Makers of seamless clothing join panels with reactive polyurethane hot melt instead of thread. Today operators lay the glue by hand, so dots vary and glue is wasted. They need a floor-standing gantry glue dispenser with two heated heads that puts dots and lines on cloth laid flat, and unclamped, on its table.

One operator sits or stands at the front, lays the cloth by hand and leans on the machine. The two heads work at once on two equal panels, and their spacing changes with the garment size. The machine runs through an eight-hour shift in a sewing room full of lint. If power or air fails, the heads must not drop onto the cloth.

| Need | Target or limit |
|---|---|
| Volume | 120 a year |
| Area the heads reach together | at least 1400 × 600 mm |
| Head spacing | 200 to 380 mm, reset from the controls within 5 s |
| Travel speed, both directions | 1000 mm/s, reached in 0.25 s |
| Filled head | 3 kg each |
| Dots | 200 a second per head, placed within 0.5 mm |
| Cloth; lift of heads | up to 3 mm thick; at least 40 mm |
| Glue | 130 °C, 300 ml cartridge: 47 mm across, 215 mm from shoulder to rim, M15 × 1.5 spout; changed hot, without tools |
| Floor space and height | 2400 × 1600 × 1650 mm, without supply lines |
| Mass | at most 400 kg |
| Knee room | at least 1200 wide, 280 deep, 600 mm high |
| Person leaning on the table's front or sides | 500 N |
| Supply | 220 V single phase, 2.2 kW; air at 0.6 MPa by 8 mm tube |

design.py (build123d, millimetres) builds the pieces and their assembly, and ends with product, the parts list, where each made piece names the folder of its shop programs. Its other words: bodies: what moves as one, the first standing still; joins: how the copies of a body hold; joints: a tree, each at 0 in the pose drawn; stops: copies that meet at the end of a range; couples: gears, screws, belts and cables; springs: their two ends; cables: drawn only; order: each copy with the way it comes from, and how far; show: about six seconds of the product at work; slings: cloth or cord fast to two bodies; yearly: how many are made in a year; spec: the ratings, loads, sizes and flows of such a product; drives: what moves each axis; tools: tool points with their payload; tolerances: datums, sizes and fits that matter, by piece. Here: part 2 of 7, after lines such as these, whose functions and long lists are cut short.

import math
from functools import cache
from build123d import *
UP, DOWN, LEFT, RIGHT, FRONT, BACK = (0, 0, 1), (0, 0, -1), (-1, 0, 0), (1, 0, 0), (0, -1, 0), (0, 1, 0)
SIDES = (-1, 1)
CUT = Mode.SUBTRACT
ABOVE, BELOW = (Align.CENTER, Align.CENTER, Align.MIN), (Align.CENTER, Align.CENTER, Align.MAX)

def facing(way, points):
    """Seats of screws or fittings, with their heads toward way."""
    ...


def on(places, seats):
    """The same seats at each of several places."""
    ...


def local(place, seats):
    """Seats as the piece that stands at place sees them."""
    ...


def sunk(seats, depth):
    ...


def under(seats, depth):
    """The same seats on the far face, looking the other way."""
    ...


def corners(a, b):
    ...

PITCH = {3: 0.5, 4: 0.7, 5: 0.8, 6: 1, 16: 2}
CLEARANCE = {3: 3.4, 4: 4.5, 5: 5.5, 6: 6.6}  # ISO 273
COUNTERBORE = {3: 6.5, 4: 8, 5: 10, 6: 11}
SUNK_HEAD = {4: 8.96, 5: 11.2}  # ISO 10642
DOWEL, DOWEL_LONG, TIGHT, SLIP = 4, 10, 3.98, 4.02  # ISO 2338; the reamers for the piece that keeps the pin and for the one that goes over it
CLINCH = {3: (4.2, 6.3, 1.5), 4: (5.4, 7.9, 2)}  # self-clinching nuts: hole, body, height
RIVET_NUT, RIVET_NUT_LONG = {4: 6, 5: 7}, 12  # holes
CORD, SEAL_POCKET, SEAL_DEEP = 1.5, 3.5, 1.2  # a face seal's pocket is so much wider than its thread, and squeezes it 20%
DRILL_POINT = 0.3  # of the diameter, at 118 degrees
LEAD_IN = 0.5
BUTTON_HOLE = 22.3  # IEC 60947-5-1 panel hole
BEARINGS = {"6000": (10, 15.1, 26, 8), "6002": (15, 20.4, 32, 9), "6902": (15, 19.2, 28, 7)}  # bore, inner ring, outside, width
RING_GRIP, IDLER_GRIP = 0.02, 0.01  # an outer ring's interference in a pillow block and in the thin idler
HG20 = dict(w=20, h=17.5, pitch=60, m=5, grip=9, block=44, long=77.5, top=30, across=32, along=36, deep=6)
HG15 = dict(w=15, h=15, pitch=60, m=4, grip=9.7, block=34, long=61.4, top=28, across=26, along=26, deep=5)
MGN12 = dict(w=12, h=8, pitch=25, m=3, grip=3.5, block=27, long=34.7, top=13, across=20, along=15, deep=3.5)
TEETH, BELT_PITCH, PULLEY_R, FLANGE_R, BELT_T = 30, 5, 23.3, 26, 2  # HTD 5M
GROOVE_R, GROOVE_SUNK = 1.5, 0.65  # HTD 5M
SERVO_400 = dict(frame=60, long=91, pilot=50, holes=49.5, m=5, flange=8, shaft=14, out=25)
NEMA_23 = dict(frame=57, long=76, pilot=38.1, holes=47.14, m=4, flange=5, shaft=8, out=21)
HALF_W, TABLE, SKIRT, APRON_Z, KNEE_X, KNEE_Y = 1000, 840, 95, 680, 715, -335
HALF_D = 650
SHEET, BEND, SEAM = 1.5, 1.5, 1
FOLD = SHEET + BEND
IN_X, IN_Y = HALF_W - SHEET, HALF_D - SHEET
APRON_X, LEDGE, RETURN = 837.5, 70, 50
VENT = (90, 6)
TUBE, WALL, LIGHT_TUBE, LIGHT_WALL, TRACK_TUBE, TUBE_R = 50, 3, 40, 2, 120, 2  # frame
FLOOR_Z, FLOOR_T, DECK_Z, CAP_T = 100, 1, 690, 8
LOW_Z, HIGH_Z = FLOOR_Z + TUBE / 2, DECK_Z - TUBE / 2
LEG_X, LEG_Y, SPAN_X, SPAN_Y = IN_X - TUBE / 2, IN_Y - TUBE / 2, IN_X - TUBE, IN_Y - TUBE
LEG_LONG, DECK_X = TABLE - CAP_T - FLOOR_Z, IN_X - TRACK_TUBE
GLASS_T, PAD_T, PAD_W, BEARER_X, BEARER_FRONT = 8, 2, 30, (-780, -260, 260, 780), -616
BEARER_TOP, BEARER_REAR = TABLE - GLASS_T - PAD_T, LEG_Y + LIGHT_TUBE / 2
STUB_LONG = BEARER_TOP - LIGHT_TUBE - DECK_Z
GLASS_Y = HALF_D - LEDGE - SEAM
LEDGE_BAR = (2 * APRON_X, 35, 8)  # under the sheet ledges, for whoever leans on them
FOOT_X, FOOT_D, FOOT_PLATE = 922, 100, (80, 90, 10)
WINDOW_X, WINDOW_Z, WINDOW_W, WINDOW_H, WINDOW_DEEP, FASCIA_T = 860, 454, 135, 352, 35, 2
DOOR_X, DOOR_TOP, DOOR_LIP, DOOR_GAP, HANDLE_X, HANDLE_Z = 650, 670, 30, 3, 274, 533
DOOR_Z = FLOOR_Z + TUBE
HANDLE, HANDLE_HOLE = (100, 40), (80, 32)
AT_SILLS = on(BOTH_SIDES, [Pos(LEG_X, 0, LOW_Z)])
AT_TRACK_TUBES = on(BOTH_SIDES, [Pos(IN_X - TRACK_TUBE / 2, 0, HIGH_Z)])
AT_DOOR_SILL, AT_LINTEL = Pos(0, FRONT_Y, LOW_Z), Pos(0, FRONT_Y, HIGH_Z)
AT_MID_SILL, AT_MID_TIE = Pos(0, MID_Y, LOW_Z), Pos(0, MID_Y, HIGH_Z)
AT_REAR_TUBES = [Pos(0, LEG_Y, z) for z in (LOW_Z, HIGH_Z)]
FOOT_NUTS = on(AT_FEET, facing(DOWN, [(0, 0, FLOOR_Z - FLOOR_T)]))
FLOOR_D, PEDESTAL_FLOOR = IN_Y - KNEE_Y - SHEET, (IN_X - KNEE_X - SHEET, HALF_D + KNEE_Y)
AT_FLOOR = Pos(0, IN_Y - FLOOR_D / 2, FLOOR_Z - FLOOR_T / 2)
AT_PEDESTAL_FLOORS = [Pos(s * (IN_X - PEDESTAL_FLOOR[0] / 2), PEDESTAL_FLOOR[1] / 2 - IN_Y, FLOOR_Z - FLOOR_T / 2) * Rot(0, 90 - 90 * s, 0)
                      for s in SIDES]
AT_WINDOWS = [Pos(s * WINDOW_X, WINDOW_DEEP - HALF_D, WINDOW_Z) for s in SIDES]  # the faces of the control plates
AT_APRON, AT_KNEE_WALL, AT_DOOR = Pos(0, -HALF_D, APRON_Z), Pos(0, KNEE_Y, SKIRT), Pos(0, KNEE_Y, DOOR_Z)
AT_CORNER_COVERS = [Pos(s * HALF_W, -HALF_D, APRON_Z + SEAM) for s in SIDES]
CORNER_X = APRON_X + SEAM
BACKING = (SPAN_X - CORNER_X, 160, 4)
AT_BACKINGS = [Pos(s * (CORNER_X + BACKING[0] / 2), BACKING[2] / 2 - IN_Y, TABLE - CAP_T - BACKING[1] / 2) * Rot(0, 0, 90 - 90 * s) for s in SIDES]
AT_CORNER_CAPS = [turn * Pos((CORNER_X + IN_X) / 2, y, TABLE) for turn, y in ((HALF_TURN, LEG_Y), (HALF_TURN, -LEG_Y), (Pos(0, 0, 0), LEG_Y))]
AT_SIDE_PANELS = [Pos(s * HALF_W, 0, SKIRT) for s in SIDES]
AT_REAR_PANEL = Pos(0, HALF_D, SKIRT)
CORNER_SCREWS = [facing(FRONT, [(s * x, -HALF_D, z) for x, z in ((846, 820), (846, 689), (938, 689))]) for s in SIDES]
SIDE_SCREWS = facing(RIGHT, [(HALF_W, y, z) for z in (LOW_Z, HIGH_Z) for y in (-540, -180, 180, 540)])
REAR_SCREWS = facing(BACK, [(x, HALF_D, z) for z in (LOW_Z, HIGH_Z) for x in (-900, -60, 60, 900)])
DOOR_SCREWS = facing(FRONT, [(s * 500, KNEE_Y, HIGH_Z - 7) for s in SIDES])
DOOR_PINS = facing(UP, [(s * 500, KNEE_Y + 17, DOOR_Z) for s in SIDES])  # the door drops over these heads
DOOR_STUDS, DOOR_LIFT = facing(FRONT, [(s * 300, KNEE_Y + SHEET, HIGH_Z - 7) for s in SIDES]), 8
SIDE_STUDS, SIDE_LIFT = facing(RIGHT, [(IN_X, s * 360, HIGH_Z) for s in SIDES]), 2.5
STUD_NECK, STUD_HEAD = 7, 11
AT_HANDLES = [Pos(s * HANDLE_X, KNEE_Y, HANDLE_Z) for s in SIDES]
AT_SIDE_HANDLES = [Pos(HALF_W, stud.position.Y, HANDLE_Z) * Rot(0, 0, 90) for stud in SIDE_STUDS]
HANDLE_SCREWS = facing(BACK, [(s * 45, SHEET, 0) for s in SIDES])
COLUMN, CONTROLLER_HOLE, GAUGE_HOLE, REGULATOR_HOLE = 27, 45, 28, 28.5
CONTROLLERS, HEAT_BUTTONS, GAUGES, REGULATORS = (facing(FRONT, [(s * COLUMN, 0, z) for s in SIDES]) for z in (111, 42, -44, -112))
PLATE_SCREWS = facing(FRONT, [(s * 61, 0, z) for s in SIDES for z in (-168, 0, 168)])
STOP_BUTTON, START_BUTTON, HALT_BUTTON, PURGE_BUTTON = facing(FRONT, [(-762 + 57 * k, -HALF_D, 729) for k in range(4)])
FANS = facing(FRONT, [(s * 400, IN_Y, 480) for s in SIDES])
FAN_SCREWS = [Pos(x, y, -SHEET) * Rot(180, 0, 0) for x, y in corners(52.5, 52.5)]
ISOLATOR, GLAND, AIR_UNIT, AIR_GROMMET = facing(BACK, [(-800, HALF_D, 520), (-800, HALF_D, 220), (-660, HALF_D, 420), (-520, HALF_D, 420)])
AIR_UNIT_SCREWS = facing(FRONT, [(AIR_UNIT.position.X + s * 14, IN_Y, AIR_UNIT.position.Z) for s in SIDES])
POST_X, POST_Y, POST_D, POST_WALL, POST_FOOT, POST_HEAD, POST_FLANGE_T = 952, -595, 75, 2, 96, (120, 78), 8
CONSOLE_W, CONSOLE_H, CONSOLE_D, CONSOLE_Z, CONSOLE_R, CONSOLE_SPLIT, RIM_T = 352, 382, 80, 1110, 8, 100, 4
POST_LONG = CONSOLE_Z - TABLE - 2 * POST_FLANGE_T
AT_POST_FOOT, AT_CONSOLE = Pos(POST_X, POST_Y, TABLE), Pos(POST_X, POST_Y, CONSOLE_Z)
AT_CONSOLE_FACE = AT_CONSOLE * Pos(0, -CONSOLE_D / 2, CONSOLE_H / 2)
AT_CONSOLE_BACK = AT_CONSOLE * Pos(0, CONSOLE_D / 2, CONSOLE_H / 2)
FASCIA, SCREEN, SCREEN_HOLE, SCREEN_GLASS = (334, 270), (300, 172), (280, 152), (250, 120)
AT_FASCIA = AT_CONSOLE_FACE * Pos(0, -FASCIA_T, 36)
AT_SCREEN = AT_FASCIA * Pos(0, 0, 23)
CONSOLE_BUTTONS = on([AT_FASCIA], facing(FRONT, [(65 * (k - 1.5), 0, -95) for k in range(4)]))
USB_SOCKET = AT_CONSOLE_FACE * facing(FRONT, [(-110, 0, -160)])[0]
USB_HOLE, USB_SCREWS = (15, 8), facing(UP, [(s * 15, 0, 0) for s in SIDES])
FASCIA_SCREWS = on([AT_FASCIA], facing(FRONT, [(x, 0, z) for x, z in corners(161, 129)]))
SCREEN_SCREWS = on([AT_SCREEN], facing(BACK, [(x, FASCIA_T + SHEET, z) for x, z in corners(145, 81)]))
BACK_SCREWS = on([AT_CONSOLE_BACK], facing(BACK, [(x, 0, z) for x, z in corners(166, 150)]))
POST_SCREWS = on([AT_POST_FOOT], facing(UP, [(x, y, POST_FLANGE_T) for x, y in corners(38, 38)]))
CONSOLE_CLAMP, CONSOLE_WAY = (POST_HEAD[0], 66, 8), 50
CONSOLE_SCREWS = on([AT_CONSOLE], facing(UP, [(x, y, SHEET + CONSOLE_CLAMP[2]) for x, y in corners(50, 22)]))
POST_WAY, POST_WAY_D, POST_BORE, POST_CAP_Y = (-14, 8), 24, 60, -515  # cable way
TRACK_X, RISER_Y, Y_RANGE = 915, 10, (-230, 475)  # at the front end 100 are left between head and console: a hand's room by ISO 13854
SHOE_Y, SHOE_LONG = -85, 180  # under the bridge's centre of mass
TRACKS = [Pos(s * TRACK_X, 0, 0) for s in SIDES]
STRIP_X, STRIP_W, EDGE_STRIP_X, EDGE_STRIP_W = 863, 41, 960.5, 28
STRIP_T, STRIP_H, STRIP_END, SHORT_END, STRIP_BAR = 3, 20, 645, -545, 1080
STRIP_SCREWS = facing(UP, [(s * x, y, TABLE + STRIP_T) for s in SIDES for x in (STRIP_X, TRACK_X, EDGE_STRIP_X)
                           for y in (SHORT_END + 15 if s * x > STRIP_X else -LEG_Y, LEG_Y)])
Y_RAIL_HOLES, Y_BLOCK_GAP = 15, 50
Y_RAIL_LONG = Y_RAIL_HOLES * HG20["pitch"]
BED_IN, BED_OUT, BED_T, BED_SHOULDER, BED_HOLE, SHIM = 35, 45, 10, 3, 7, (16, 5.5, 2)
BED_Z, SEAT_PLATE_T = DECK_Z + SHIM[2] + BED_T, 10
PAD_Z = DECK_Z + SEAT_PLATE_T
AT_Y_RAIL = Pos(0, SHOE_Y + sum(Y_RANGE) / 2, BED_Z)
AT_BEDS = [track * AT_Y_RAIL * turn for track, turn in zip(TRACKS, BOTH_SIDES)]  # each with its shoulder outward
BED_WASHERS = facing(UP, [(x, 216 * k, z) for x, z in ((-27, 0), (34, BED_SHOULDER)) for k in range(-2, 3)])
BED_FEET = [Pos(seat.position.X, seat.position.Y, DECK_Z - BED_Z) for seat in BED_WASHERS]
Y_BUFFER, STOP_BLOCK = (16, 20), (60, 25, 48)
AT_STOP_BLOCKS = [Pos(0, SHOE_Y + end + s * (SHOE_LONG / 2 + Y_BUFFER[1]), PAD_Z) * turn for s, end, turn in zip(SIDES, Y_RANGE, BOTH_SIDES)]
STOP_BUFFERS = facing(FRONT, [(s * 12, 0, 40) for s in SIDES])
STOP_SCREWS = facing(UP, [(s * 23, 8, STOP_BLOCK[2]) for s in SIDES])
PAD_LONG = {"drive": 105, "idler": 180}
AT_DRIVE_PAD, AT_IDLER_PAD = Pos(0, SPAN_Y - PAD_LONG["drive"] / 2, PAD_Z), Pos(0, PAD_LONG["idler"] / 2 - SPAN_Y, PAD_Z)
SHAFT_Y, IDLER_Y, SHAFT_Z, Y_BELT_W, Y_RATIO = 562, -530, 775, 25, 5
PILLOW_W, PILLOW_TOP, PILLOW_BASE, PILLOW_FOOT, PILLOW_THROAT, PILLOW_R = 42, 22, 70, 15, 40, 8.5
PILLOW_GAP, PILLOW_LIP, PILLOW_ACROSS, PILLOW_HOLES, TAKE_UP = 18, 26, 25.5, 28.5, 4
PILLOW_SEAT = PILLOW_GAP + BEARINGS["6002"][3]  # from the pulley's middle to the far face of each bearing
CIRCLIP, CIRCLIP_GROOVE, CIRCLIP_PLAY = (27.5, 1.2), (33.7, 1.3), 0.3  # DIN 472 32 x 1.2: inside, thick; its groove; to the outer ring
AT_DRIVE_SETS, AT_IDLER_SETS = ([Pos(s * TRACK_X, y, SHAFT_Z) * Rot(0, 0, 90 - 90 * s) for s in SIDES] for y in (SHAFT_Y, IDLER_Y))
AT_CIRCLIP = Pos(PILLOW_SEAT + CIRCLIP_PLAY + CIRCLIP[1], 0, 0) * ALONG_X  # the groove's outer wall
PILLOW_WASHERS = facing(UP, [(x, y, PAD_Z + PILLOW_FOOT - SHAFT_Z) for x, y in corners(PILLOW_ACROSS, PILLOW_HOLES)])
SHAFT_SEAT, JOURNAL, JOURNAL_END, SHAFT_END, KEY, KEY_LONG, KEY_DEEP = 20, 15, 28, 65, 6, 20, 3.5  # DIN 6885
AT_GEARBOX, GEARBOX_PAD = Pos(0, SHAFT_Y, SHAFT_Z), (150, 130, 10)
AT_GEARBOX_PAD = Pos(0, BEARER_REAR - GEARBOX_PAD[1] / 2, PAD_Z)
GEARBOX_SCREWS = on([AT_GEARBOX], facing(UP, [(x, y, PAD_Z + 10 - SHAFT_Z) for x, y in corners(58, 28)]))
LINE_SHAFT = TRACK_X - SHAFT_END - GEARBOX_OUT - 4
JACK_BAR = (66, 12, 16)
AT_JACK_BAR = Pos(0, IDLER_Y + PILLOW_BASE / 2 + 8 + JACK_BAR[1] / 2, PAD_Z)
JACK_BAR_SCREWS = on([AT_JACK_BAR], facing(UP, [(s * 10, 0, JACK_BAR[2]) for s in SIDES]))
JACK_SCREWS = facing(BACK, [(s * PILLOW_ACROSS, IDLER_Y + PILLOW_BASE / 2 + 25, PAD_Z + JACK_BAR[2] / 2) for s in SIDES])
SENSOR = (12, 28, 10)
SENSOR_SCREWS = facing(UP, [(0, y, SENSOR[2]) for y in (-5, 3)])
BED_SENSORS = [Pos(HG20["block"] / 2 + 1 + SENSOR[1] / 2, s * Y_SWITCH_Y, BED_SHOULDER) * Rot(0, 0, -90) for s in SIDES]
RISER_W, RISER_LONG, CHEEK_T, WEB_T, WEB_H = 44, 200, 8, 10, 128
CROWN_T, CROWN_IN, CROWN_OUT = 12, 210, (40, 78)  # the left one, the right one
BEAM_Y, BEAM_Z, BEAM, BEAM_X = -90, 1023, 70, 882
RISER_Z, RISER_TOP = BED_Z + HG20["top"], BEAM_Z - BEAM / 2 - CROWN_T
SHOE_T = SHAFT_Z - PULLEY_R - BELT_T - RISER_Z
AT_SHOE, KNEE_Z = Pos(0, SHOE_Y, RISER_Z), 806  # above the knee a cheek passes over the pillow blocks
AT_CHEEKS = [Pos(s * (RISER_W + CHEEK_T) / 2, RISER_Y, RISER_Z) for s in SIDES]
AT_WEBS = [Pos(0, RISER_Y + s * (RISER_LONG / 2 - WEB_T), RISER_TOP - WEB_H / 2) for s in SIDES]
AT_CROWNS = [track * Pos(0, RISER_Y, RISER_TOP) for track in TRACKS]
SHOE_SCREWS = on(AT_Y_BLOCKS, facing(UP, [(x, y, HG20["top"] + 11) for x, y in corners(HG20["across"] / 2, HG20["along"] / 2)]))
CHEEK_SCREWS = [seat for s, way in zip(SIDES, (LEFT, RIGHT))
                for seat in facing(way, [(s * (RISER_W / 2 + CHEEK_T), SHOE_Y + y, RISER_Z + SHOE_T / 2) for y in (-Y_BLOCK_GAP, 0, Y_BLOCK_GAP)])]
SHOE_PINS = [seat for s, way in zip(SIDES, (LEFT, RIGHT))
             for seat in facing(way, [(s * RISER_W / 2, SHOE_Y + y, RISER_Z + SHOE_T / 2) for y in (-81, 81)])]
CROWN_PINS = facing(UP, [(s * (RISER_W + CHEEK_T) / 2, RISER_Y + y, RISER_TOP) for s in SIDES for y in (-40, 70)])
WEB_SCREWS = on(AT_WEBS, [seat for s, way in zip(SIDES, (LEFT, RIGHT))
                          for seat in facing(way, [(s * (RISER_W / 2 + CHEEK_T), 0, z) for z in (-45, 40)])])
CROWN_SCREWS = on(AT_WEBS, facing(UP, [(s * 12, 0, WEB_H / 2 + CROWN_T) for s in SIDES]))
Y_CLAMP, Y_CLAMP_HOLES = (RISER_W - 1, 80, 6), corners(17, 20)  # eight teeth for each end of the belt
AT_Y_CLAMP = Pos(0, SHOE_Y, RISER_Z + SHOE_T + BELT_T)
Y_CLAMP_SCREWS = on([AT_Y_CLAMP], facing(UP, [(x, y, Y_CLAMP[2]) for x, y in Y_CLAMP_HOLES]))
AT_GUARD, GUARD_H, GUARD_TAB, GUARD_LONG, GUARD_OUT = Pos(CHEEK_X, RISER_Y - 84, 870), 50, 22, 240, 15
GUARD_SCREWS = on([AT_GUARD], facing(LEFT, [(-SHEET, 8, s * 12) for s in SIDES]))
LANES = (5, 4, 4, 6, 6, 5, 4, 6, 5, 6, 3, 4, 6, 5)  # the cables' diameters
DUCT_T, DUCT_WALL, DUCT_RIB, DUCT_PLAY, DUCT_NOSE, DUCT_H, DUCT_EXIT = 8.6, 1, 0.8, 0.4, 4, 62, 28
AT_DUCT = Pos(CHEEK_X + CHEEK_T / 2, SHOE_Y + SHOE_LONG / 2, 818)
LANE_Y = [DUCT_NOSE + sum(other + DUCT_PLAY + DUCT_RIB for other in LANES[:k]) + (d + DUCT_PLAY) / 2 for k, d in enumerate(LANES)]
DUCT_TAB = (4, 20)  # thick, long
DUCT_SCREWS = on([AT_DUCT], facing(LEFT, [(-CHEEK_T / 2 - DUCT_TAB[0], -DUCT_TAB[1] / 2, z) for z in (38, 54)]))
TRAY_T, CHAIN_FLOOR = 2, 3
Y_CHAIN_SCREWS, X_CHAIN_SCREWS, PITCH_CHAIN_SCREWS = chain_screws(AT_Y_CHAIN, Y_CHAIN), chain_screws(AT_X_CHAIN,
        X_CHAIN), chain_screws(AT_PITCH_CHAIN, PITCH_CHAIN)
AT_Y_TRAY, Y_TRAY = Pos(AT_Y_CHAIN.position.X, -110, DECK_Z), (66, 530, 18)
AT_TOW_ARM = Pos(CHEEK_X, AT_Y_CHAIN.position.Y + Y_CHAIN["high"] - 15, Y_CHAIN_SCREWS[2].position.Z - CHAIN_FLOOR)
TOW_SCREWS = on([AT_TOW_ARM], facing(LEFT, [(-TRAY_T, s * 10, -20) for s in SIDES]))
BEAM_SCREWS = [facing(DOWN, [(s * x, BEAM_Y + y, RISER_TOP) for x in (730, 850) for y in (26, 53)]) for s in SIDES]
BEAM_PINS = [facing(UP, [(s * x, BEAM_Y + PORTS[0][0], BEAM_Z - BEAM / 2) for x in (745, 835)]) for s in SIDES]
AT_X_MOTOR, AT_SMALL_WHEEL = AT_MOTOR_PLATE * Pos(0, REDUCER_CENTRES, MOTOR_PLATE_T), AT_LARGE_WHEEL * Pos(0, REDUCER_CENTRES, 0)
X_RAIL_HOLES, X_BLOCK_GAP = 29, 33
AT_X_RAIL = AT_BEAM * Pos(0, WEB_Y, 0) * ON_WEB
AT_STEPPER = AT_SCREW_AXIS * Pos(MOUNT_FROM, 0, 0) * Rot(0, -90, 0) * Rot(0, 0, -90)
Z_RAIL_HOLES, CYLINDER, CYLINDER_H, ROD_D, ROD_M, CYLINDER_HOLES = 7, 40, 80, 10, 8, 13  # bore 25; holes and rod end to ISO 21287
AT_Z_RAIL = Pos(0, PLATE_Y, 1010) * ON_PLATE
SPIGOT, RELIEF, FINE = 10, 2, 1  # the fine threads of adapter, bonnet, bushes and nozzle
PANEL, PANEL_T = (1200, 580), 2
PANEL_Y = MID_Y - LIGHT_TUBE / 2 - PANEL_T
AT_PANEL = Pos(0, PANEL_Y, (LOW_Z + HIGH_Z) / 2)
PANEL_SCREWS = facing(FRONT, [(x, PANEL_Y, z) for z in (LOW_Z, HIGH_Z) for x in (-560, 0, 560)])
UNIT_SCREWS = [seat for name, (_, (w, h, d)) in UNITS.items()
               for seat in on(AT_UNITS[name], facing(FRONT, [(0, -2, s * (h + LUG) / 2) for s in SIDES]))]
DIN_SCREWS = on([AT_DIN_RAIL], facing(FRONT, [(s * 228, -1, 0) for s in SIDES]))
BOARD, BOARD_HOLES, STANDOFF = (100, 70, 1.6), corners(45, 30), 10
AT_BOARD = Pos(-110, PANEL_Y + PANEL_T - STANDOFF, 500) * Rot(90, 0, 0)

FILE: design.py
BOARD_SCREWS = on([AT_BOARD], facing(UP, [(x, y, BOARD[2]) for x, y in BOARD_HOLES]))
AT_EARTH_BAR, EARTH_BAR = Pos(-480, PANEL_Y, 180), (150, 10, 10)
EARTH_BAR_SCREWS = on([AT_EARTH_BAR], facing(FRONT, [(s * 68, -EARTH_BAR[1], 0) for s in SIDES]))
EARTH_STUDS = {"Mid sill-1": facing(FRONT, [(-750, PANEL_Y + PANEL_T, LOW_Z)])[0],
               "Access panel-1": facing(RIGHT, [(SHEET - DOOR_X, KNEE_Y + 17, 260)])[0],
               "Left side panel-1": facing(RIGHT, [(-IN_X, -260, 200)])[0], "Right side panel-1": facing(LEFT, [(IN_X, -260, 200)])[0],
               "Left rear panel-1": facing(FRONT, [(-560, IN_Y, 230)])[0], "Right rear panel-1": facing(FRONT, [(560, IN_Y, 190)])[0],
               **{f"Control plate-{k}": at * facing(BACK, [(0, FASCIA_T, -148)])[0] for k, at in enumerate(AT_WINDOWS, 1)},
               "Console base-1": AT_CONSOLE * Pos(110, 0, SHEET)}
STUD_FOOT, STUD_FLANGE, STUD_LONG = 20, 2, 12
BRIDGE_EARTH = facing(BACK, [(800, BEAM_Y + BEAM, BEAM_Z)])


# ================================================================ features
def bore(seats, d, deep, start=0):
    with Locations(*sunk(seats, start)):
        Cylinder(d / 2, deep, align=BELOW, mode=CUT)


def drilled(seats, d, deep, start=0):
    """A blind hole that ends in the drill's point."""
    bore(seats, d, deep, start)
    with Locations(*sunk(seats, start + deep)):
        Cone(d / 2, 0, DRILL_POINT * d, align=ABOVE, rotation=(180, 0, 0), mode=CUT)


def clear(seats, m, deep, start=0):
    bore(seats, CLEARANCE[m], deep, start)


def counterbore(seats, m, deep, above):
    clear(seats, m, deep)
    bore(seats, COUNTERBORE[m], above, -above)


def blind_thread(seats, m, deep, start=0, pitch=None):
    pitch = pitch or PITCH[m]
    bore(seats, m, deep, start)
    drilled(seats, m - pitch, 3 * pitch, start + deep)


def sealed_port(seats, m):
    """A fine thread with a pocket for an O-ring at its mouth."""
    blind_thread(seats, m, SPIGOT + 1.5 * FINE, pitch=FINE)
    bore(seats, m + SEAL_POCKET, SEAL_DEEP)


def dowel_holes(seats, keeps, through=0):
    """A dowel's seat lies in the joint and looks away from the piece that keeps the pin."""
    seats, d = (seats, TIGHT) if keeps else (under(seats, 0), SLIP)
    if through:
        bore(seats, d, through)
    else:
        drilled(seats, d, DOWEL_LONG / 2 + 1)


def countersunk(seats, m, deep):
    with Locations(*seats):
        CounterSinkHole(CLEARANCE[m] / 2, SUNK_HEAD[m] / 2, deep, 90)


def keyholes(studs, lift):
    """In a panel that stands on the studs' seats: the neck lies at the top of the slot, and the head passes when the panel is lifted."""
    for stud in studs:
        slot, eye = STUD_NECK + 0.4, Pos(0, 0, -lift) * stud
        bore([eye], STUD_HEAD + 0.6, SHEET, -SHEET)
        window([Pos(0, 0, -lift / 2 - 0.2) * stud * Pos(0, 0, SHEET)], slot, slot + lift, SHEET, slot / 2 - 0.1)


def handle_holes(handles):
    for handle in handles:
        window([handle * Rot(90, 0, 0)], *HANDLE_HOLE, SHEET, 2)
        clear(on([handle], HANDLE_SCREWS), 3, SHEET)


def belt_grooves(plane, long, wide):
    """HTD 5M grooves across a plate, whose toothed face is the plane, with the belt along its x."""
    with BuildSketch() as s:
        with GridLocations(BELT_PITCH, 0, long // BELT_PITCH, 1):
            SlotCenterToCenter(2 * GROOVE_SUNK, 2 * GROOVE_R, rotation=90)
    extrude(Plane(plane.origin, plane.x_dir, plane.y_dir) * s.sketch, wide / 2, both=True, mode=CUT)


def seat(seats, d, deep):
    """A bore that locates something, with its lead-in."""
    bore(seats, d, deep)
    with Locations(*seats):
        Cone(d / 2, d / 2 + LEAD_IN, LEAD_IN, align=BELOW, mode=CUT)


def slab(x, y, z, mode=Mode.ADD):
    """A box between two values of x, of y and of z."""
    with Locations((sum(x) / 2, sum(y) / 2, sum(z) / 2)):
        Box(abs(x[1] - x[0]), abs(y[1] - y[0]), abs(z[1] - z[0]), mode=mode)


def span(size):
    return -size / 2, size / 2


def window(seats, w, h, deep, r=1):
    """Openings with round corners, cut down from each seat."""
    for place in seats:
        extrude(place * rounded(w, h, r), -deep, mode=CUT)


def rounded(w, h, r):
    with BuildSketch() as s:
        RectangleRounded(w, h, r)
    return s.sketch


def outline(points, r=0):
    with BuildSketch() as s:
        Polygon(*points, align=None)
        if r:
            fillet(s.vertices(), r)
    return s.sketch


def turned(profile):
    """Revolves (diameter, z) points about z."""
    revolve(Plane.XZ * outline([(d / 2, z) for d, z in profile]), Axis.Z)


def box_section(w, h, wall):
    with BuildSketch() as s:
        RectangleRounded(w, h, wall + TUBE_R)
        RectangleRounded(w - 2 * wall, h - 2 * wall, TUBE_R, mode=CUT)
    return s.sketch


def folded(path, t=SHEET, r=None):
    """The section of a sheet with square folds: path runs along one face, and the metal lies to its left."""
    r, path = r or t, [Vector(p) for p in path]
    ways = [(b - a).normalized() for a, b in zip(path, path[1:])]
    lefts = [Vector(), *(Vector(-w.Y, w.X) for w in ways), Vector()]
    other = [p + (a + b) * t for p, a, b in zip(path, lefts, lefts[1:])]
    with BuildSketch() as s:
        Polygon(*reversed(other), *path, align=None)
        for p, q, a, b in zip(path[1:], other[1:], ways, ways[1:]):
            outer, inner = (p, q) if a.cross(b).Z > 0 else (q, p)
            fillet(s.vertices().sort_by_distance(outer)[0], r + t)
            fillet(s.vertices().sort_by_distance(inner)[0], r)
    return s.sketch


def along(axis, section, ends, mode=Mode.ADD):
    """Extrudes a section between two values of x, y or z; it is drawn in the other two."""
    plane, sign = {"x": (Plane.YZ, 1), "y": (Plane.XZ, -1), "z": (Plane.XY, 1)}[axis]
    extrude(plane.offset(sign * ends[0]) * section, ends[1] - ends[0], dir=plane.z_dir * sign, mode=mode)


def rail_holes(guide, count):
    return [Pos(0, guide["pitch"] * (k - (count - 1) / 2), guide["grip"]) for k in range(count)]


def motor_screws(motor):
    return [Pos(x, y, motor["flange"]) for x, y in corners(motor["holes"] / 2, motor["holes"] / 2)]


Y_RAIL_SCREWS = on([AT_Y_RAIL], rail_holes(HG20, Y_RAIL_HOLES))
X_RAIL_SCREWS = on([AT_X_RAIL], rail_holes(HG15, X_RAIL_HOLES))
Z_RAIL_SCREWS = on([AT_Z_RAIL], rail_holes(MGN12, Z_RAIL_HOLES))
X_MOTOR_SCREWS = on([AT_X_MOTOR], motor_screws(SERVO_400))
STEPPER_SCREWS = on([AT_STEPPER], motor_screws(NEMA_23))
ALL_STOP_BLOCKS = on(TRACKS, AT_STOP_BLOCKS)


# ================================================================ welded frame
@cache
def make_leg():
    with BuildPart() as p:
        along("z", box_section(TUBE, TUBE, WALL), span(LEG_LONG))
    return p.part


@cache
def make_side_sill():
    with BuildPart() as p:
        along("y", box_section(TUBE, TUBE, WALL), (-SPAN_Y, SPAN_Y))
        bore(local(AT_SILLS[1], SIDE_SCREWS), RIVET_NUT[5], WALL, SHEET)
    return p.part


@cache
def make_track_tube():
    with BuildPart() as p:
        along("y", box_section(TRACK_TUBE, TUBE, WALL), (-SPAN_Y, SPAN_Y))
        bore(local(AT_TRACK_TUBES[1], SIDE_SCREWS), RIVET_NUT[5], WALL, SHEET)
        bore(local(AT_TRACK_TUBES[1], SIDE_STUDS), RIVET_NUT[5], WALL)
        for tube, bed in zip(AT_TRACK_TUBES, AT_BEDS):  # drilled for either side
            bore(local(tube, on([bed], BED_FEET)), RIVET_NUT[5], WALL)
    return p.part


def make_door_sill():
    with BuildPart() as p:
        along("x", box_section(TUBE, TUBE, WALL), (-SPAN_X, SPAN_X))
        bore(local(AT_DOOR_SILL, DOOR_PINS), RIVET_NUT[5], WALL)
    return p.part


def make_lintel():
    with BuildPart() as p:
        along("x", box_section(TUBE, TUBE, WALL), (-DECK_X, DECK_X))
        bore(local(AT_LINTEL, sunk(DOOR_SCREWS, SHEET) + DOOR_STUDS), RIVET_NUT[5], WALL)
    return p.part


def make_mid_sill():
    with BuildPart() as p:
        along("x", box_section(LIGHT_TUBE, TUBE, LIGHT_WALL), (-SPAN_X, SPAN_X))
        bore(local(AT_MID_SILL, PANEL_SCREWS), RIVET_NUT[4], LIGHT_WALL, PANEL_T)
    return p.part


def make_mid_tie():
    with BuildPart() as p:
        along("x", box_section(LIGHT_TUBE, TUBE, LIGHT_WALL), (-DECK_X, DECK_X))
        bore(local(AT_MID_TIE, PANEL_SCREWS), RIVET_NUT[4], LIGHT_WALL, PANEL_T)
    return p.part


@cache
def make_rear_tube():
    with BuildPart() as p:
        along("x", box_section(TUBE, TUBE, WALL), (-SPAN_X, SPAN_X))
        bore(local(AT_REAR_TUBES[0], REAR_SCREWS), RIVET_NUT[5], WALL, SHEET)
    return p.part


@cache
def make_table_stub():
    with BuildPart() as p:
        along("z", box_section(LIGHT_TUBE, LIGHT_TUBE, LIGHT_WALL), span(STUB_LONG))
    return p.part


@cache
def make_table_bearer():
    with BuildPart() as p:
        along("y", box_section(LIGHT_TUBE, LIGHT_TUBE, LIGHT_WALL), span(BEARER_REAR - BEARER_FRONT))
    return p.part


@cache
def make_ledge_bar():
    with BuildPart() as p:
        Box(*LEDGE_BAR)
    return p.part


@cache
def make_foot_plate():
    w, d, t = FOOT_PLATE
    with BuildPart() as p:
        extrude(rounded(w, d, 3), t)
        bore([Pos(FOOT_X - SPAN_X + w / 2, 0, t)], 16, t)
    return p.part


@cache
def make_track_bed():
    """Carries the rail, which lies against its shoulder, and the two switches."""
    with BuildPart() as p:
        slab((-BED_IN, BED_OUT), span(Y_RAIL_LONG), (-BED_T, 0))
        slab((HG20["w"] / 2, BED_OUT), span(Y_RAIL_LONG), (0, BED_SHOULDER))
        bore(rail_holes(HG20, Y_RAIL_HOLES), 5, BED_T, HG20["grip"])
        bore(BED_WASHERS, BED_HOLE, BED_T + BED_SHOULDER)
        bore(on(BED_SENSORS, SENSOR_SCREWS), 3, BED_T + BED_SHOULDER, SENSOR[2])
    return p.part


def pulley_pad(long, place, pulley_set, stop):
    """Welded on a track tube; carries a pulley set and a stop block."""
    with BuildPart() as p:
        extrude(rounded(2 * BED_IN, long, 3), -SEAT_PLATE_T)
        bore(local(TRACKS[1] * place, on([pulley_set], PILLOW_WASHERS)), 5, SEAT_PLATE_T, PILLOW_FOOT)
        bore(local(place, on([stop], STOP_SCREWS)), 6, SEAT_PLATE_T, STOP_BLOCK[2])
        bore(local(place, JACK_BAR_SCREWS), 5, SEAT_PLATE_T, JACK_BAR[2])
    return p.part


@cache
def make_drive_pad():
    return pulley_pad(PAD_LONG["drive"], AT_DRIVE_PAD, AT_DRIVE_SETS[1], AT_STOP_BLOCKS[1])


@cache
def make_idler_pad():
    return pulley_pad(PAD_LONG["idler"], AT_IDLER_PAD, AT_IDLER_SETS[1], AT_STOP_BLOCKS[0])


def make_gearbox_pad():
    w, d, t = GEARBOX_PAD
    with BuildPart() as p:
        extrude(rounded(w, d, 5), -t)
        bore(local(AT_GEARBOX_PAD, GEARBOX_SCREWS), 6, t, 10)
    return p.part


@cache
def make_corner_cap():
    with BuildPart() as p:
        extrude(rounded(IN_X - CORNER_X, TUBE, 2), -CAP_T)
        bore(local(AT_CORNER_CAPS[2], STRIP_SCREWS), 4, CAP_T, STRIP_T)
    return p.part


def make_post_cap():
    """The front right corner cap, which carries the post."""
    inner, outer, step = CORNER_X - POST_X, IN_X - POST_X, TRACK_X - STRIP_W / 2 - POST_X
    front, neck, rear = -IN_Y - POST_Y, -SPAN_Y - POST_Y, POST_CAP_Y - POST_Y
    with BuildPart() as p:
        along("z", outline([(inner, front), (outer, front), (outer, rear), (step, rear), (step, neck), (inner, neck)], 2), (-CAP_T, 0))
        bore(local(AT_POST_FOOT, STRIP_SCREWS), 4, CAP_T, STRIP_T)
        bore(local(AT_POST_FOOT, POST_SCREWS), 6, CAP_T, POST_FLANGE_T)
        bore([Pos(*POST_WAY, 0)], POST_WAY_D, CAP_T)
        bore([Pos(TRACK_X + PILLOW_ACROSS - POST_X, IDLER_Y - PILLOW_HOLES - POST_Y, 0)], 11, CAP_T)  # to reach a pillow block's screw
    return p.part


@cache
def make_cover_backing():
    w, h, t = BACKING
    with BuildPart() as p:
        along("y", rounded(w, h, 2), span(t))
        along("y", Pos(0, 10) * rounded(70, 100, 8), span(t), CUT)
        bore(local(AT_BACKINGS[1], CORNER_SCREWS[1]), 4, t, SHEET)
    return p.part


def make_floor():
    with BuildPart() as p:
        along("z", rounded(2 * IN_X, FLOOR_D, 2), span(FLOOR_T))
        bore(local(AT_FLOOR, FOOT_NUTS), 18, FLOOR_T)
    return p.part


@cache
def make_pedestal_floor():
    with BuildPart() as p:
        along("z", rounded(*PEDESTAL_FLOOR, 2), span(FLOOR_T))
        bore(local(AT_PEDESTAL_FLOORS[1], FOOT_NUTS), 18, FLOOR_T)
    return p.part


def make_y_chain_tray():
    w, long, h = Y_TRAY
    with BuildPart() as p:
        along("y", folded([(-w / 2, h), (-w / 2, 0), (w / 2, 0), (w / 2, h)], TRAY_T), span(long))
        bore(local(AT_Y_TRAY, Y_CHAIN_SCREWS[:2]), CLINCH[4][0], TRAY_T, CHAIN_FLOOR)
    return p.part


@cache
def make_glass_pad():
    with BuildPart() as p:
        extrude(rounded(PAD_W, 2 * GLASS_Y - 20, 3), PAD_T)
    return p.part


# ================================================================ skins
def make_right_pedestal():
    w = HALF_W - KNEE_X
    with BuildPart() as p:
        along("z", folded([(0, HALF_D + KNEE_Y + SHEET), (0, 0), (w, 0), (w, RETURN)]), (0, APRON_Z - SKIRT))
        along("y", Pos(WINDOW_X - KNEE_X, WINDOW_Z - SKIRT) * rounded(WINDOW_W, WINDOW_H, 1), (0, SHEET), CUT)
    return p.part


def make_left_pedestal():
    return mirror(make_right_pedestal(), Plane.YZ)


@cache
def make_control_recess():
    """A pan behind the pedestal's window; the control plate lies on its floor."""
    x, z, rim, floor = WINDOW_W / 2 + SHEET, WINDOW_H / 2 + SHEET, SHEET - WINDOW_DEEP, FASCIA_T + SHEET
    with BuildPart() as p:
        along("z", folded([(x, rim), (x, floor), (-x, floor), (-x, rim)]), (FOLD - z, z - FOLD))
        along("x", folded([(rim, -z), (floor, -z), (floor, z), (rim, z)]), (FOLD - x, x - FOLD))
        along("y", rounded(112, 320, 3), (0, floor), CUT)
        bore(PLATE_SCREWS, CLINCH[3][0], SHEET, FASCIA_T)
    return p.part


@cache
def make_control_plate():
    with BuildPart() as p:
        along("y", rounded(WINDOW_W - 2 * BEND, WINDOW_H - 2 * BEND, 2), (0, FASCIA_T))
        window(CONTROLLERS, CONTROLLER_HOLE, CONTROLLER_HOLE, FASCIA_T, 0.5)  # IEC 61554, 48 x 48
        bore(HEAT_BUTTONS, BUTTON_HOLE, FASCIA_T)
        window(GAUGES, GAUGE_HOLE, GAUGE_HOLE, FASCIA_T, 0.5)
        bore(REGULATORS, REGULATOR_HOLE, FASCIA_T)
        clear(PLATE_SCREWS, 3, FASCIA_T)
    return p.part


def make_apron():
    h = TABLE - APRON_Z
    with BuildPart() as p:
        along("x", folded([(LEDGE, h), (0, h), (0, 0)]), (-APRON_X, APRON_X))
        bore(local(AT_APRON, [STOP_BUTTON, START_BUTTON, HALT_BUTTON, PURGE_BUTTON]), BUTTON_HOLE, SHEET)
    return p.part


def make_soffit():
    # Closes the knee room above, from the apron's edge to the lintel
    with BuildPart() as p:
        slab((-APRON_X, APRON_X), (SHEET, HALF_D + KNEE_Y + SHEET), (0, SHEET))
    return p.part


def make_knee_wall():
    x, sill, top = DOOR_X + DOOR_GAP, DOOR_Z - DOOR_GAP - SKIRT, APRON_Z - SKIRT
    with BuildPart() as p:
        along("y", outline([(-KNEE_X, 0), (KNEE_X, 0), (KNEE_X, top), (x, top), (x, sill), (-x, sill), (-x, top), (-KNEE_X, top)], 1), (0, SHEET))
    return p.part


def make_access_panel():
    with BuildPart() as p:
        along("x", folded([(0, DOOR_TOP - DOOR_Z), (0, 0), (DOOR_LIP, 0)]), (FOLD - DOOR_X, DOOR_X - FOLD))
        along("z", folded([(-DOOR_X, DOOR_LIP), (-DOOR_X, 0), (DOOR_X, 0), (DOOR_X, DOOR_LIP)]), (FOLD, DECK_Z - TUBE - 10 - DOOR_Z))
        handle_holes(local(AT_DOOR, AT_HANDLES))
        keyholes(local(AT_DOOR, DOOR_STUDS), DOOR_LIFT)
        clear(local(AT_DOOR, DOOR_SCREWS), 5, SHEET)
        bore(local(AT_DOOR, DOOR_PINS), 9.5, SHEET, -SHEET)
    return p.part


def make_right_corner_cover():
    with BuildPart() as p:
        along("z", folded([(CORNER_X - HALF_W, 0), (0, 0), (0, RETURN)]), (0, TABLE - APRON_Z - SEAM))
        clear(local(AT_CORNER_COVERS[1], CORNER_SCREWS[1]), 4, SHEET)
    return p.part


def make_left_corner_cover():
    return mirror(make_right_corner_cover(), Plane.YZ)


def side_panel(flange_from):
    # The right side, with air inlet slots; its top flange starts behind the corner cap
    y, h, lip = HALF_D - RETURN - SEAM, TABLE - SKIRT, HALF_W - EDGE_STRIP_X - EDGE_STRIP_W / 2 - SEAM
    with BuildPart() as p:
        slab((-SHEET, 0), (-y, y), (0, h - FOLD))
        along("y", folded([(0, 0), (0, h), (-lip, h)]), (flange_from + SEAM, SPAN_Y - SEAM))
        with BuildSketch(Plane.YZ):
            with Locations((-100, 190)), GridLocations(120, 16, 2, 7):
                SlotOverall(*VENT)
        extrude(amount=-SHEET, mode=CUT)
        clear(local(AT_SIDE_PANELS[1], SIDE_SCREWS), 5, SHEET)
        handle_holes(local(AT_SIDE_PANELS[1], AT_SIDE_HANDLES))
        keyholes(local(AT_SIDE_PANELS[1], SIDE_STUDS), SIDE_LIFT)
    return p.part


def make_right_side_panel():
    return side_panel(POST_CAP_Y)


def make_left_side_panel():
    return mirror(side_panel(-SPAN_Y), Plane.YZ)


def rear_panel():
    # One half of the back, with the slots and the screws of its fan
    h, fan = TABLE - SKIRT, FANS[1].position
    with BuildPart() as p:
        along("z", folded([(HALF_W, -RETURN), (HALF_W, 0), (SEAM / 2, 0)]), (0, h - FOLD))
        along("x", folded([(0, 0), (0, h), (-LEDGE, h)]), (SEAM / 2, APRON_X))
        with BuildSketch(Plane.XZ):
            with Locations((fan.X, fan.Z - SKIRT)), GridLocations(0, 10, 1, 10):
                SlotOverall(*VENT)
        extrude(amount=SHEET, mode=CUT)
        clear(local(AT_REAR_PANEL, on(FANS, FAN_SCREWS)), 4, SHEET)
        clear(local(AT_REAR_PANEL, REAR_SCREWS), 5, SHEET)
    return p.part


def make_right_rear_panel():
    return rear_panel()


def make_left_rear_panel():
    # Also carries the mains inlet, the isolator and the air unit
    half = mirror(rear_panel(), Plane.YZ)
    with BuildPart() as p:
        add(half)
        clear(local(AT_REAR_PANEL, AIR_UNIT_SCREWS), 4, SHEET)
        bore(local(AT_REAR_PANEL, [ISOLATOR, GLAND, AIR_GROMMET]), BUTTON_HOLE, SHEET)
    return p.part


@cache
def strip(w, short=False):
    """A channel over the track, with a flat tongue at each end."""
    front, flange, screw = (SHORT_END, POST_CAP_Y, SHORT_END + 15) if short else (-STRIP_END, -SPAN_Y, -LEG_Y)
    with BuildPart() as p:
        along("y", folded([(w / 2, STRIP_T - STRIP_H), (w / 2, STRIP_T), (-w / 2, STRIP_T), (-w / 2, STRIP_T - STRIP_H)], STRIP_T),
              (flange + 2, SPAN_Y - 2))
        slab(span(w - 4 * STRIP_T), (front, STRIP_END), (0, STRIP_T))
        clear([Pos(0, y, STRIP_T) for y in (screw, LEG_Y)], 4, STRIP_T)
    return p.part


def make_track_strip():
    return strip(STRIP_W)


def make_short_track_strip():
    return strip(STRIP_W, True)


def make_edge_strip():
    return strip(EDGE_STRIP_W)


def make_short_edge_strip():
    return strip(EDGE_STRIP_W, True)


def strip_bar(w):
    # Welded between a strip's flanges, so that the closed section bears whoever leans on it
    with BuildPart() as p:
        Box(w - 2 * STRIP_T, STRIP_BAR, STRIP_T, align=ABOVE)
    return p.part


def make_track_strip_bar():
    return strip_bar(STRIP_W)


def make_edge_strip_bar():
    return strip_bar(EDGE_STRIP_W)


def make_electrical_plate():
    with BuildPart() as p:
        along("y", rounded(*PANEL, 5), (0, PANEL_T))
        clear(local(AT_PANEL, PANEL_SCREWS), 4, PANEL_T)
        bore(local(AT_PANEL, UNIT_SCREWS), CLINCH[4][0], PANEL_T, 2)
        bore(local(AT_PANEL, DIN_SCREWS), CLINCH[4][0], PANEL_T, 1)
        bore(local(AT_PANEL, EARTH_BAR_SCREWS), CLINCH[4][0], PANEL_T, EARTH_BAR[1])
        bore(local(AT_PANEL, BOARD_SCREWS), 4.2, STANDOFF + BOARD[2])
    return p.part


def make_valve_board():
    # Switches the two jet solenoids and the two lift valves, and passes the carriages' switches on to the controller
    with BuildPart() as p:
        Box(*BOARD, align=ABOVE)
        bore([Pos(x, y, BOARD[2]) for x, y in BOARD_HOLES], 3.2, BOARD[2])
    return p.part


# ================================================================ console
def make_post_foot():
    with BuildPart() as p:
        extrude(rounded(POST_FOOT, POST_FOOT, 10), POST_FLANGE_T)
        bore([Pos(0, 0, POST_FLANGE_T)], POST_BORE + 6, POST_FLANGE_T)
        clear(local(AT_POST_FOOT, POST_SCREWS), 6, POST_FLANGE_T)
    return p.part

def make_post():
    with BuildPart() as p:
        Cylinder(POST_D / 2, POST_LONG, align=ABOVE)
        Cylinder(POST_D / 2 - POST_WALL, POST_LONG, align=ABOVE, mode=CUT)
    return p.part


def make_post_head():
    with BuildPart() as p:
        extrude(rounded(*POST_HEAD, 5), -POST_FLANGE_T)
        bore([Pos(0, 0, 0)], POST_BORE, POST_FLANGE_T)
        bore(local(AT_CONSOLE, CONSOLE_SCREWS), 6, POST_FLANGE_T, SHEET + CONSOLE_CLAMP[2])
    return p.part


def make_console_clamp():
    # Clamps the case's thin floor to the post, out to its walls
    w, d, t = CONSOLE_CLAMP
    with BuildPart() as p:
        extrude(rounded(w, d, 5), t)
        bore([Pos(0, 0, t)], CONSOLE_WAY, t)
        clear(local(AT_CONSOLE * Pos(0, 0, SHEET), CONSOLE_SCREWS), 6, t)
    return p.part


def make_console_base():
    x = CONSOLE_W / 2
    with BuildPart() as p:
        along("y", folded([(-x, CONSOLE_SPLIT), (-x, 0), (x, 0), (x, CONSOLE_SPLIT)], r=CONSOLE_R), span(CONSOLE_D - 2 * SHEET))
        bore([Pos(0, 0, SHEET)], CONSOLE_WAY + 2, SHEET)
        clear(local(AT_CONSOLE, CONSOLE_SCREWS), 6, SHEET, CONSOLE_CLAMP[2])
    return p.part


def make_console_hood():
    x, skirt = CONSOLE_W / 2, CONSOLE_SPLIT - CONSOLE_H
    with BuildPart() as p:
        along("y", folded([(x, skirt), (x, 0), (-x, 0), (-x, skirt)], r=CONSOLE_R), span(CONSOLE_D - 2 * SHEET))
    return p.part


def screen_openings(place, deep, start):
    """What the screen and the buttons pass through, in the fascia and in the face behind it."""
    along("y", Pos(0, (place.inverse() * AT_SCREEN).position.Z) * rounded(SCREEN_HOLE[0] + 1, SCREEN_HOLE[1] + 1, 1), (0, deep), CUT)
    bore(local(place, CONSOLE_BUTTONS), BUTTON_HOLE, deep, start)
    clear(local(place, SCREEN_SCREWS), 3, FASCIA_T + SHEET)


def make_console_face():
    with BuildPart() as p:
        along("y", rounded(CONSOLE_W, CONSOLE_H, CONSOLE_R + SHEET), (0, SHEET))
        screen_openings(AT_CONSOLE_FACE, SHEET, FASCIA_T)
        bore(local(AT_CONSOLE_FACE, FASCIA_SCREWS), CLINCH[3][0], SHEET, FASCIA_T)
        window(local(AT_CONSOLE_FACE, [USB_SOCKET]), *USB_HOLE, SHEET)
        clear(local(AT_CONSOLE_FACE, on([USB_SOCKET], USB_SCREWS)), 3, SHEET)
    return p.part


def make_console_fascia():
    with BuildPart() as p:
        along("y", rounded(*FASCIA, 5), (0, FASCIA_T))
        screen_openings(AT_FASCIA, FASCIA_T, 0)
        clear(local(AT_FASCIA, FASCIA_SCREWS), 3, FASCIA_T)
    return p.part


def make_console_rim():
    with BuildPart() as p:
        along("y", rounded(CONSOLE_W - 2 * SHEET, CONSOLE_H - 2 * SHEET, CONSOLE_R), (-SHEET - RIM_T, -SHEET))
        along("y", rounded(CONSOLE_W - 34, CONSOLE_H - 24, CONSOLE_R), (-SHEET - RIM_T, -SHEET), CUT)
        bore(local(AT_CONSOLE_BACK, BACK_SCREWS), 4, RIM_T, SHEET)
    return p.part


def make_console_back():
    with BuildPart() as p:
        along("y", rounded(CONSOLE_W, CONSOLE_H, CONSOLE_R + SHEET), (-SHEET, 0))
        clear(local(AT_CONSOLE_BACK, BACK_SCREWS), 4, SHEET)
    return p.part


# ================================================================ Y drive
@cache
def make_pillow_block():
    """A fork round the pulley. Both bearings lie in one bore, between a lip and a circlip."""
    base, mouth = PAD_Z - SHAFT_Z, facing(RIGHT, [(PILLOW_BASE / 2, 0, 0)])
    with BuildPart() as p:
        slab(span(PILLOW_BASE), span(PILLOW_BASE), (base, base + PILLOW_FOOT))
        slab(span(PILLOW_BASE), span(PILLOW_W), (base, PILLOW_TOP))
        along("y", rounded(2 * PILLOW_GAP, 2 * PILLOW_THROAT, PILLOW_R), span(PILLOW_W), CUT)
        seat(mouth, BEARINGS["6002"][2] - RING_GRIP, PILLOW_BASE / 2 + PILLOW_SEAT)
        bore(mouth, PILLOW_LIP, PILLOW_BASE)
        bore([AT_CIRCLIP], *CIRCLIP_GROOVE)
        window(PILLOW_WASHERS, CLEARANCE[5], CLEARANCE[5] + TAKE_UP, PILLOW_FOOT, 2.7)  # slots, to take up the belt
    return p.part


def shaft_profile(end):
    c = LEAD_IN
    return [(0, -end), (JOURNAL - 2 * c, -end), (JOURNAL, c - end), (JOURNAL, -PILLOW_GAP), (SHAFT_SEAT - 2 * c, -PILLOW_GAP),
            (SHAFT_SEAT, c - PILLOW_GAP),
            (SHAFT_SEAT, PILLOW_GAP - c), (SHAFT_SEAT - 2 * c, PILLOW_GAP), (JOURNAL, PILLOW_GAP), (JOURNAL, JOURNAL_END - c),
            (JOURNAL - 2 * c, JOURNAL_END), (0, JOURNAL_END)]


def key_plan(shaft, deep, long, wide, z=0):
    """The floor of a keyway on the -x side of a shaft."""
    with BuildSketch() as s:
        with Locations((0, z)):
            SlotOverall(long, wide, rotation=90)
    return Plane.YZ.offset(deep - shaft / 2) * s.sketch


@cache
def pulley_shaft(end):
    with BuildPart() as p:
        turned(shaft_profile(end))
        extrude(key_plan(SHAFT_SEAT, KEY_DEEP, KEY_LONG, KEY), -KEY, mode=CUT)
    return p.part


def make_drive_shaft():
    return pulley_shaft(SHAFT_END)


def make_idler_shaft():
    return pulley_shaft(JOURNAL_END)


@cache
def make_line_shaft():
    with BuildPart() as p:
        Cylinder(JOURNAL / 2, LINE_SHAFT)
    return p.part


@cache
def make_jack_bar():
    with BuildPart() as p:
        Box(*JACK_BAR, align=ABOVE)
        clear(local(AT_JACK_BAR, JACK_BAR_SCREWS), 5, JACK_BAR[2])
        bore(local(AT_JACK_BAR, JACK_SCREWS), 5, 25)
    return p.part


@cache
def make_stop_block():
    w, d, h = STOP_BLOCK
    with BuildPart() as p:
        slab(span(w), (0, d), (0, h))
        clear(STOP_SCREWS, 6, h)
        blind_thread(STOP_BUFFERS, 5, 10)
    return p.part


# ================================================================ risers
@cache
def make_riser_shoe():
    # Joins the two guide blocks; the belt is clamped on its top
    with BuildPart() as p:
        Box(RISER_W, SHOE_LONG, SHOE_T, align=ABOVE)
        counterbore(local(AT_SHOE, SHOE_SCREWS), 5, SHOE_T, SHOE_T)
        blind_thread(local(AT_SHOE, CHEEK_SCREWS), 6, 14, CHEEK_T)
        blind_thread(local(AT_SHOE, Y_CLAMP_SCREWS), 4, 10, Y_CLAMP[2] + BELT_T)
        dowel_holes(local(AT_SHOE, SHOE_PINS), True)
    return p.part


@cache
def make_y_belt_clamp():
    w, long, t = Y_CLAMP
    with BuildPart() as p:
        Box(w, long, t, align=ABOVE)
        belt_grooves(Plane((0, 0, 0), BACK, DOWN), long, w)
        clear(local(AT_Y_CLAMP, Y_CLAMP_SCREWS), 4, t)
    return p.part


def cheek(ducted):
    """Under the table it steps forward to the shoe."""
    h, y, inner, shoe = RISER_TOP - RISER_Z, RISER_LONG / 2, TRACKS[1] * AT_CHEEKS[0], SHOE_Y - RISER_Y
    toe, heel, knee, notch = shoe - SHOE_LONG / 2, shoe + SHOE_LONG / 2, KNEE_Z - RISER_Z, AT_DUCT.position.Z + DUCT_H - RISER_Z
    rear = [(heel, notch), (y, notch)] if ducted else [(heel, knee - 40), (heel + 40, knee), (y, knee)]
    with BuildPart() as p:
        along("x", outline([(toe, 0), (heel, 0), *rear, (y, h), (-y, h), (-y, knee + 15), (toe, knee - 25)], 2), span(CHEEK_T))
        clear(local(AT_CHEEKS[0], CHEEK_SCREWS), 6, CHEEK_T)
        clear(local(AT_CHEEKS[0], WEB_SCREWS), 4, CHEEK_T)
        dowel_holes(local(AT_CHEEKS[0], SHOE_PINS[:2]), False, CHEEK_T)
        dowel_holes(local(AT_CHEEKS[0], CROWN_PINS[:2]), True)
        bore(facing(LEFT, [(-CHEEK_T / 2, 72, h - 30)]), 20, CHEEK_T)
        along("x", Pos(shoe, SHOE_T + 24) * rounded(56, 30, 6), span(CHEEK_T), CUT)  # a key reaches the belt clamp through it
        if ducted:
            bore(local(inner, sunk(GUARD_SCREWS, SHEET) + sunk(TOW_SCREWS, TRAY_T) + sunk(DUCT_SCREWS, DUCT_TAB[0])), 4, CHEEK_T)
    return p.part


@cache
def make_riser_cheek():
    return cheek(False)


def make_cable_cheek():
    return cheek(True)


def make_cable_duct():
    # It fills the notch of the cable cheek; above the strips its cells are open toward the guard
    tab_t, tab_long = DUCT_TAB
    web, end = (RISER_Y + RISER_LONG / 2 - AT_DUCT.position.Y - back for back in (1.5 * WEB_T, 0))
    with BuildPart() as p:
        along("x", Pos(end / 2, DUCT_H / 2) * rounded(end, DUCT_H, 2), span(CHEEK_T))
        along("x", Pos(web / 2, DUCT_H / 2) * rounded(web, DUCT_H, 2), span(DUCT_T))
        slab((-CHEEK_T / 2 - tab_t, -CHEEK_T / 2), (-tab_long, DUCT_NOSE), (DUCT_EXIT + 2, DUCT_H - 2))
        for y, d in zip(LANE_Y, LANES):
            cell = (y - (d + DUCT_PLAY) / 2, y + (d + DUCT_PLAY) / 2)
            slab(span(DUCT_T - 2 * DUCT_WALL), cell, (0, DUCT_H - 2), CUT)
            slab((-DUCT_T, 0), cell, (DUCT_EXIT, DUCT_H - 2), CUT)
        clear(local(AT_DUCT, DUCT_SCREWS), 4, tab_t)
        clear(local(AT_DUCT, on(TRACKS[1:], WEB_SCREWS)), 4, CHEEK_T)
    return p.part


@cache
def make_riser_web():
    with BuildPart() as p:
        Box(RISER_W, WEB_T, WEB_H)
        along("y", Pos(0, 20) * rounded(14, 44, 6.9), span(WEB_T), CUT)
        blind_thread(local(AT_WEBS[0], WEB_SCREWS), 4, 10, CHEEK_T)
        blind_thread(local(AT_WEBS[0], CROWN_SCREWS), 5, 10, CROWN_T)
    return p.part


def crown(out):
    """The plate between riser and beam, as the right one lies."""
    y, neck = RISER_LONG / 2, BEAM + 10 - RISER_LONG / 2
    with BuildPart() as p:
        along("z", outline([(-CROWN_IN, -y), (out, -y), (out, y), (-35, y), (-35, neck), (-CROWN_IN, neck)], 5), (0, CROWN_T))
        countersunk(local(AT_CROWNS[1], on(TRACKS[1:], CROWN_SCREWS)), 5, CROWN_T)
        clear(local(AT_CROWNS[1], BEAM_SCREWS[1]), 5, CROWN_T)
        dowel_holes(local(AT_CROWNS[1], on(TRACKS[1:], CROWN_PINS)), False, CROWN_T)  # right through, to ream cheeks and beam from
        dowel_holes(local(AT_CROWNS[1], BEAM_PINS[1]), True, CROWN_T)
    return p.part


def make_right_crown():
    return crown(CROWN_OUT[1])


def make_left_crown():
    return mirror(crown(CROWN_OUT[0]), Plane.YZ)


def make_cable_guard():
    """A trough on the right riser; the cables come out of the duct behind it, and are tied to it."""
    x, z = -GUARD_OUT - SHEET, GUARD_H / 2
    with BuildPart() as p:
        along("z", folded([(0, 0), (0, GUARD_TAB), (-GUARD_OUT, GUARD_TAB), (-GUARD_OUT, GUARD_LONG), (GUARD_OUT, GUARD_LONG)]),
              span(GUARD_H - 2 * FOLD))
        along("y", folded([(x, z - FOLD), (x, -z), (-1, -z)]), (GUARD_TAB + FOLD, GUARD_LONG - FOLD))
        clear(local(AT_GUARD, GUARD_SCREWS), 4, SHEET)
    return p.part


def make_tow_arm():
    # Carries the moving end of the Y chain
    with BuildPart() as p:
        along("y", folded([(0, -30), (0, 0), (-68, 0)], TRAY_T), span(40))
        clear(local(AT_TOW_ARM, TOW_SCREWS), 4, TRAY_T)
        bore(local(AT_TOW_ARM, Y_CHAIN_SCREWS[2:]), CLINCH[4][0], TRAY_T, CHAIN_FLOOR)
    return p.part
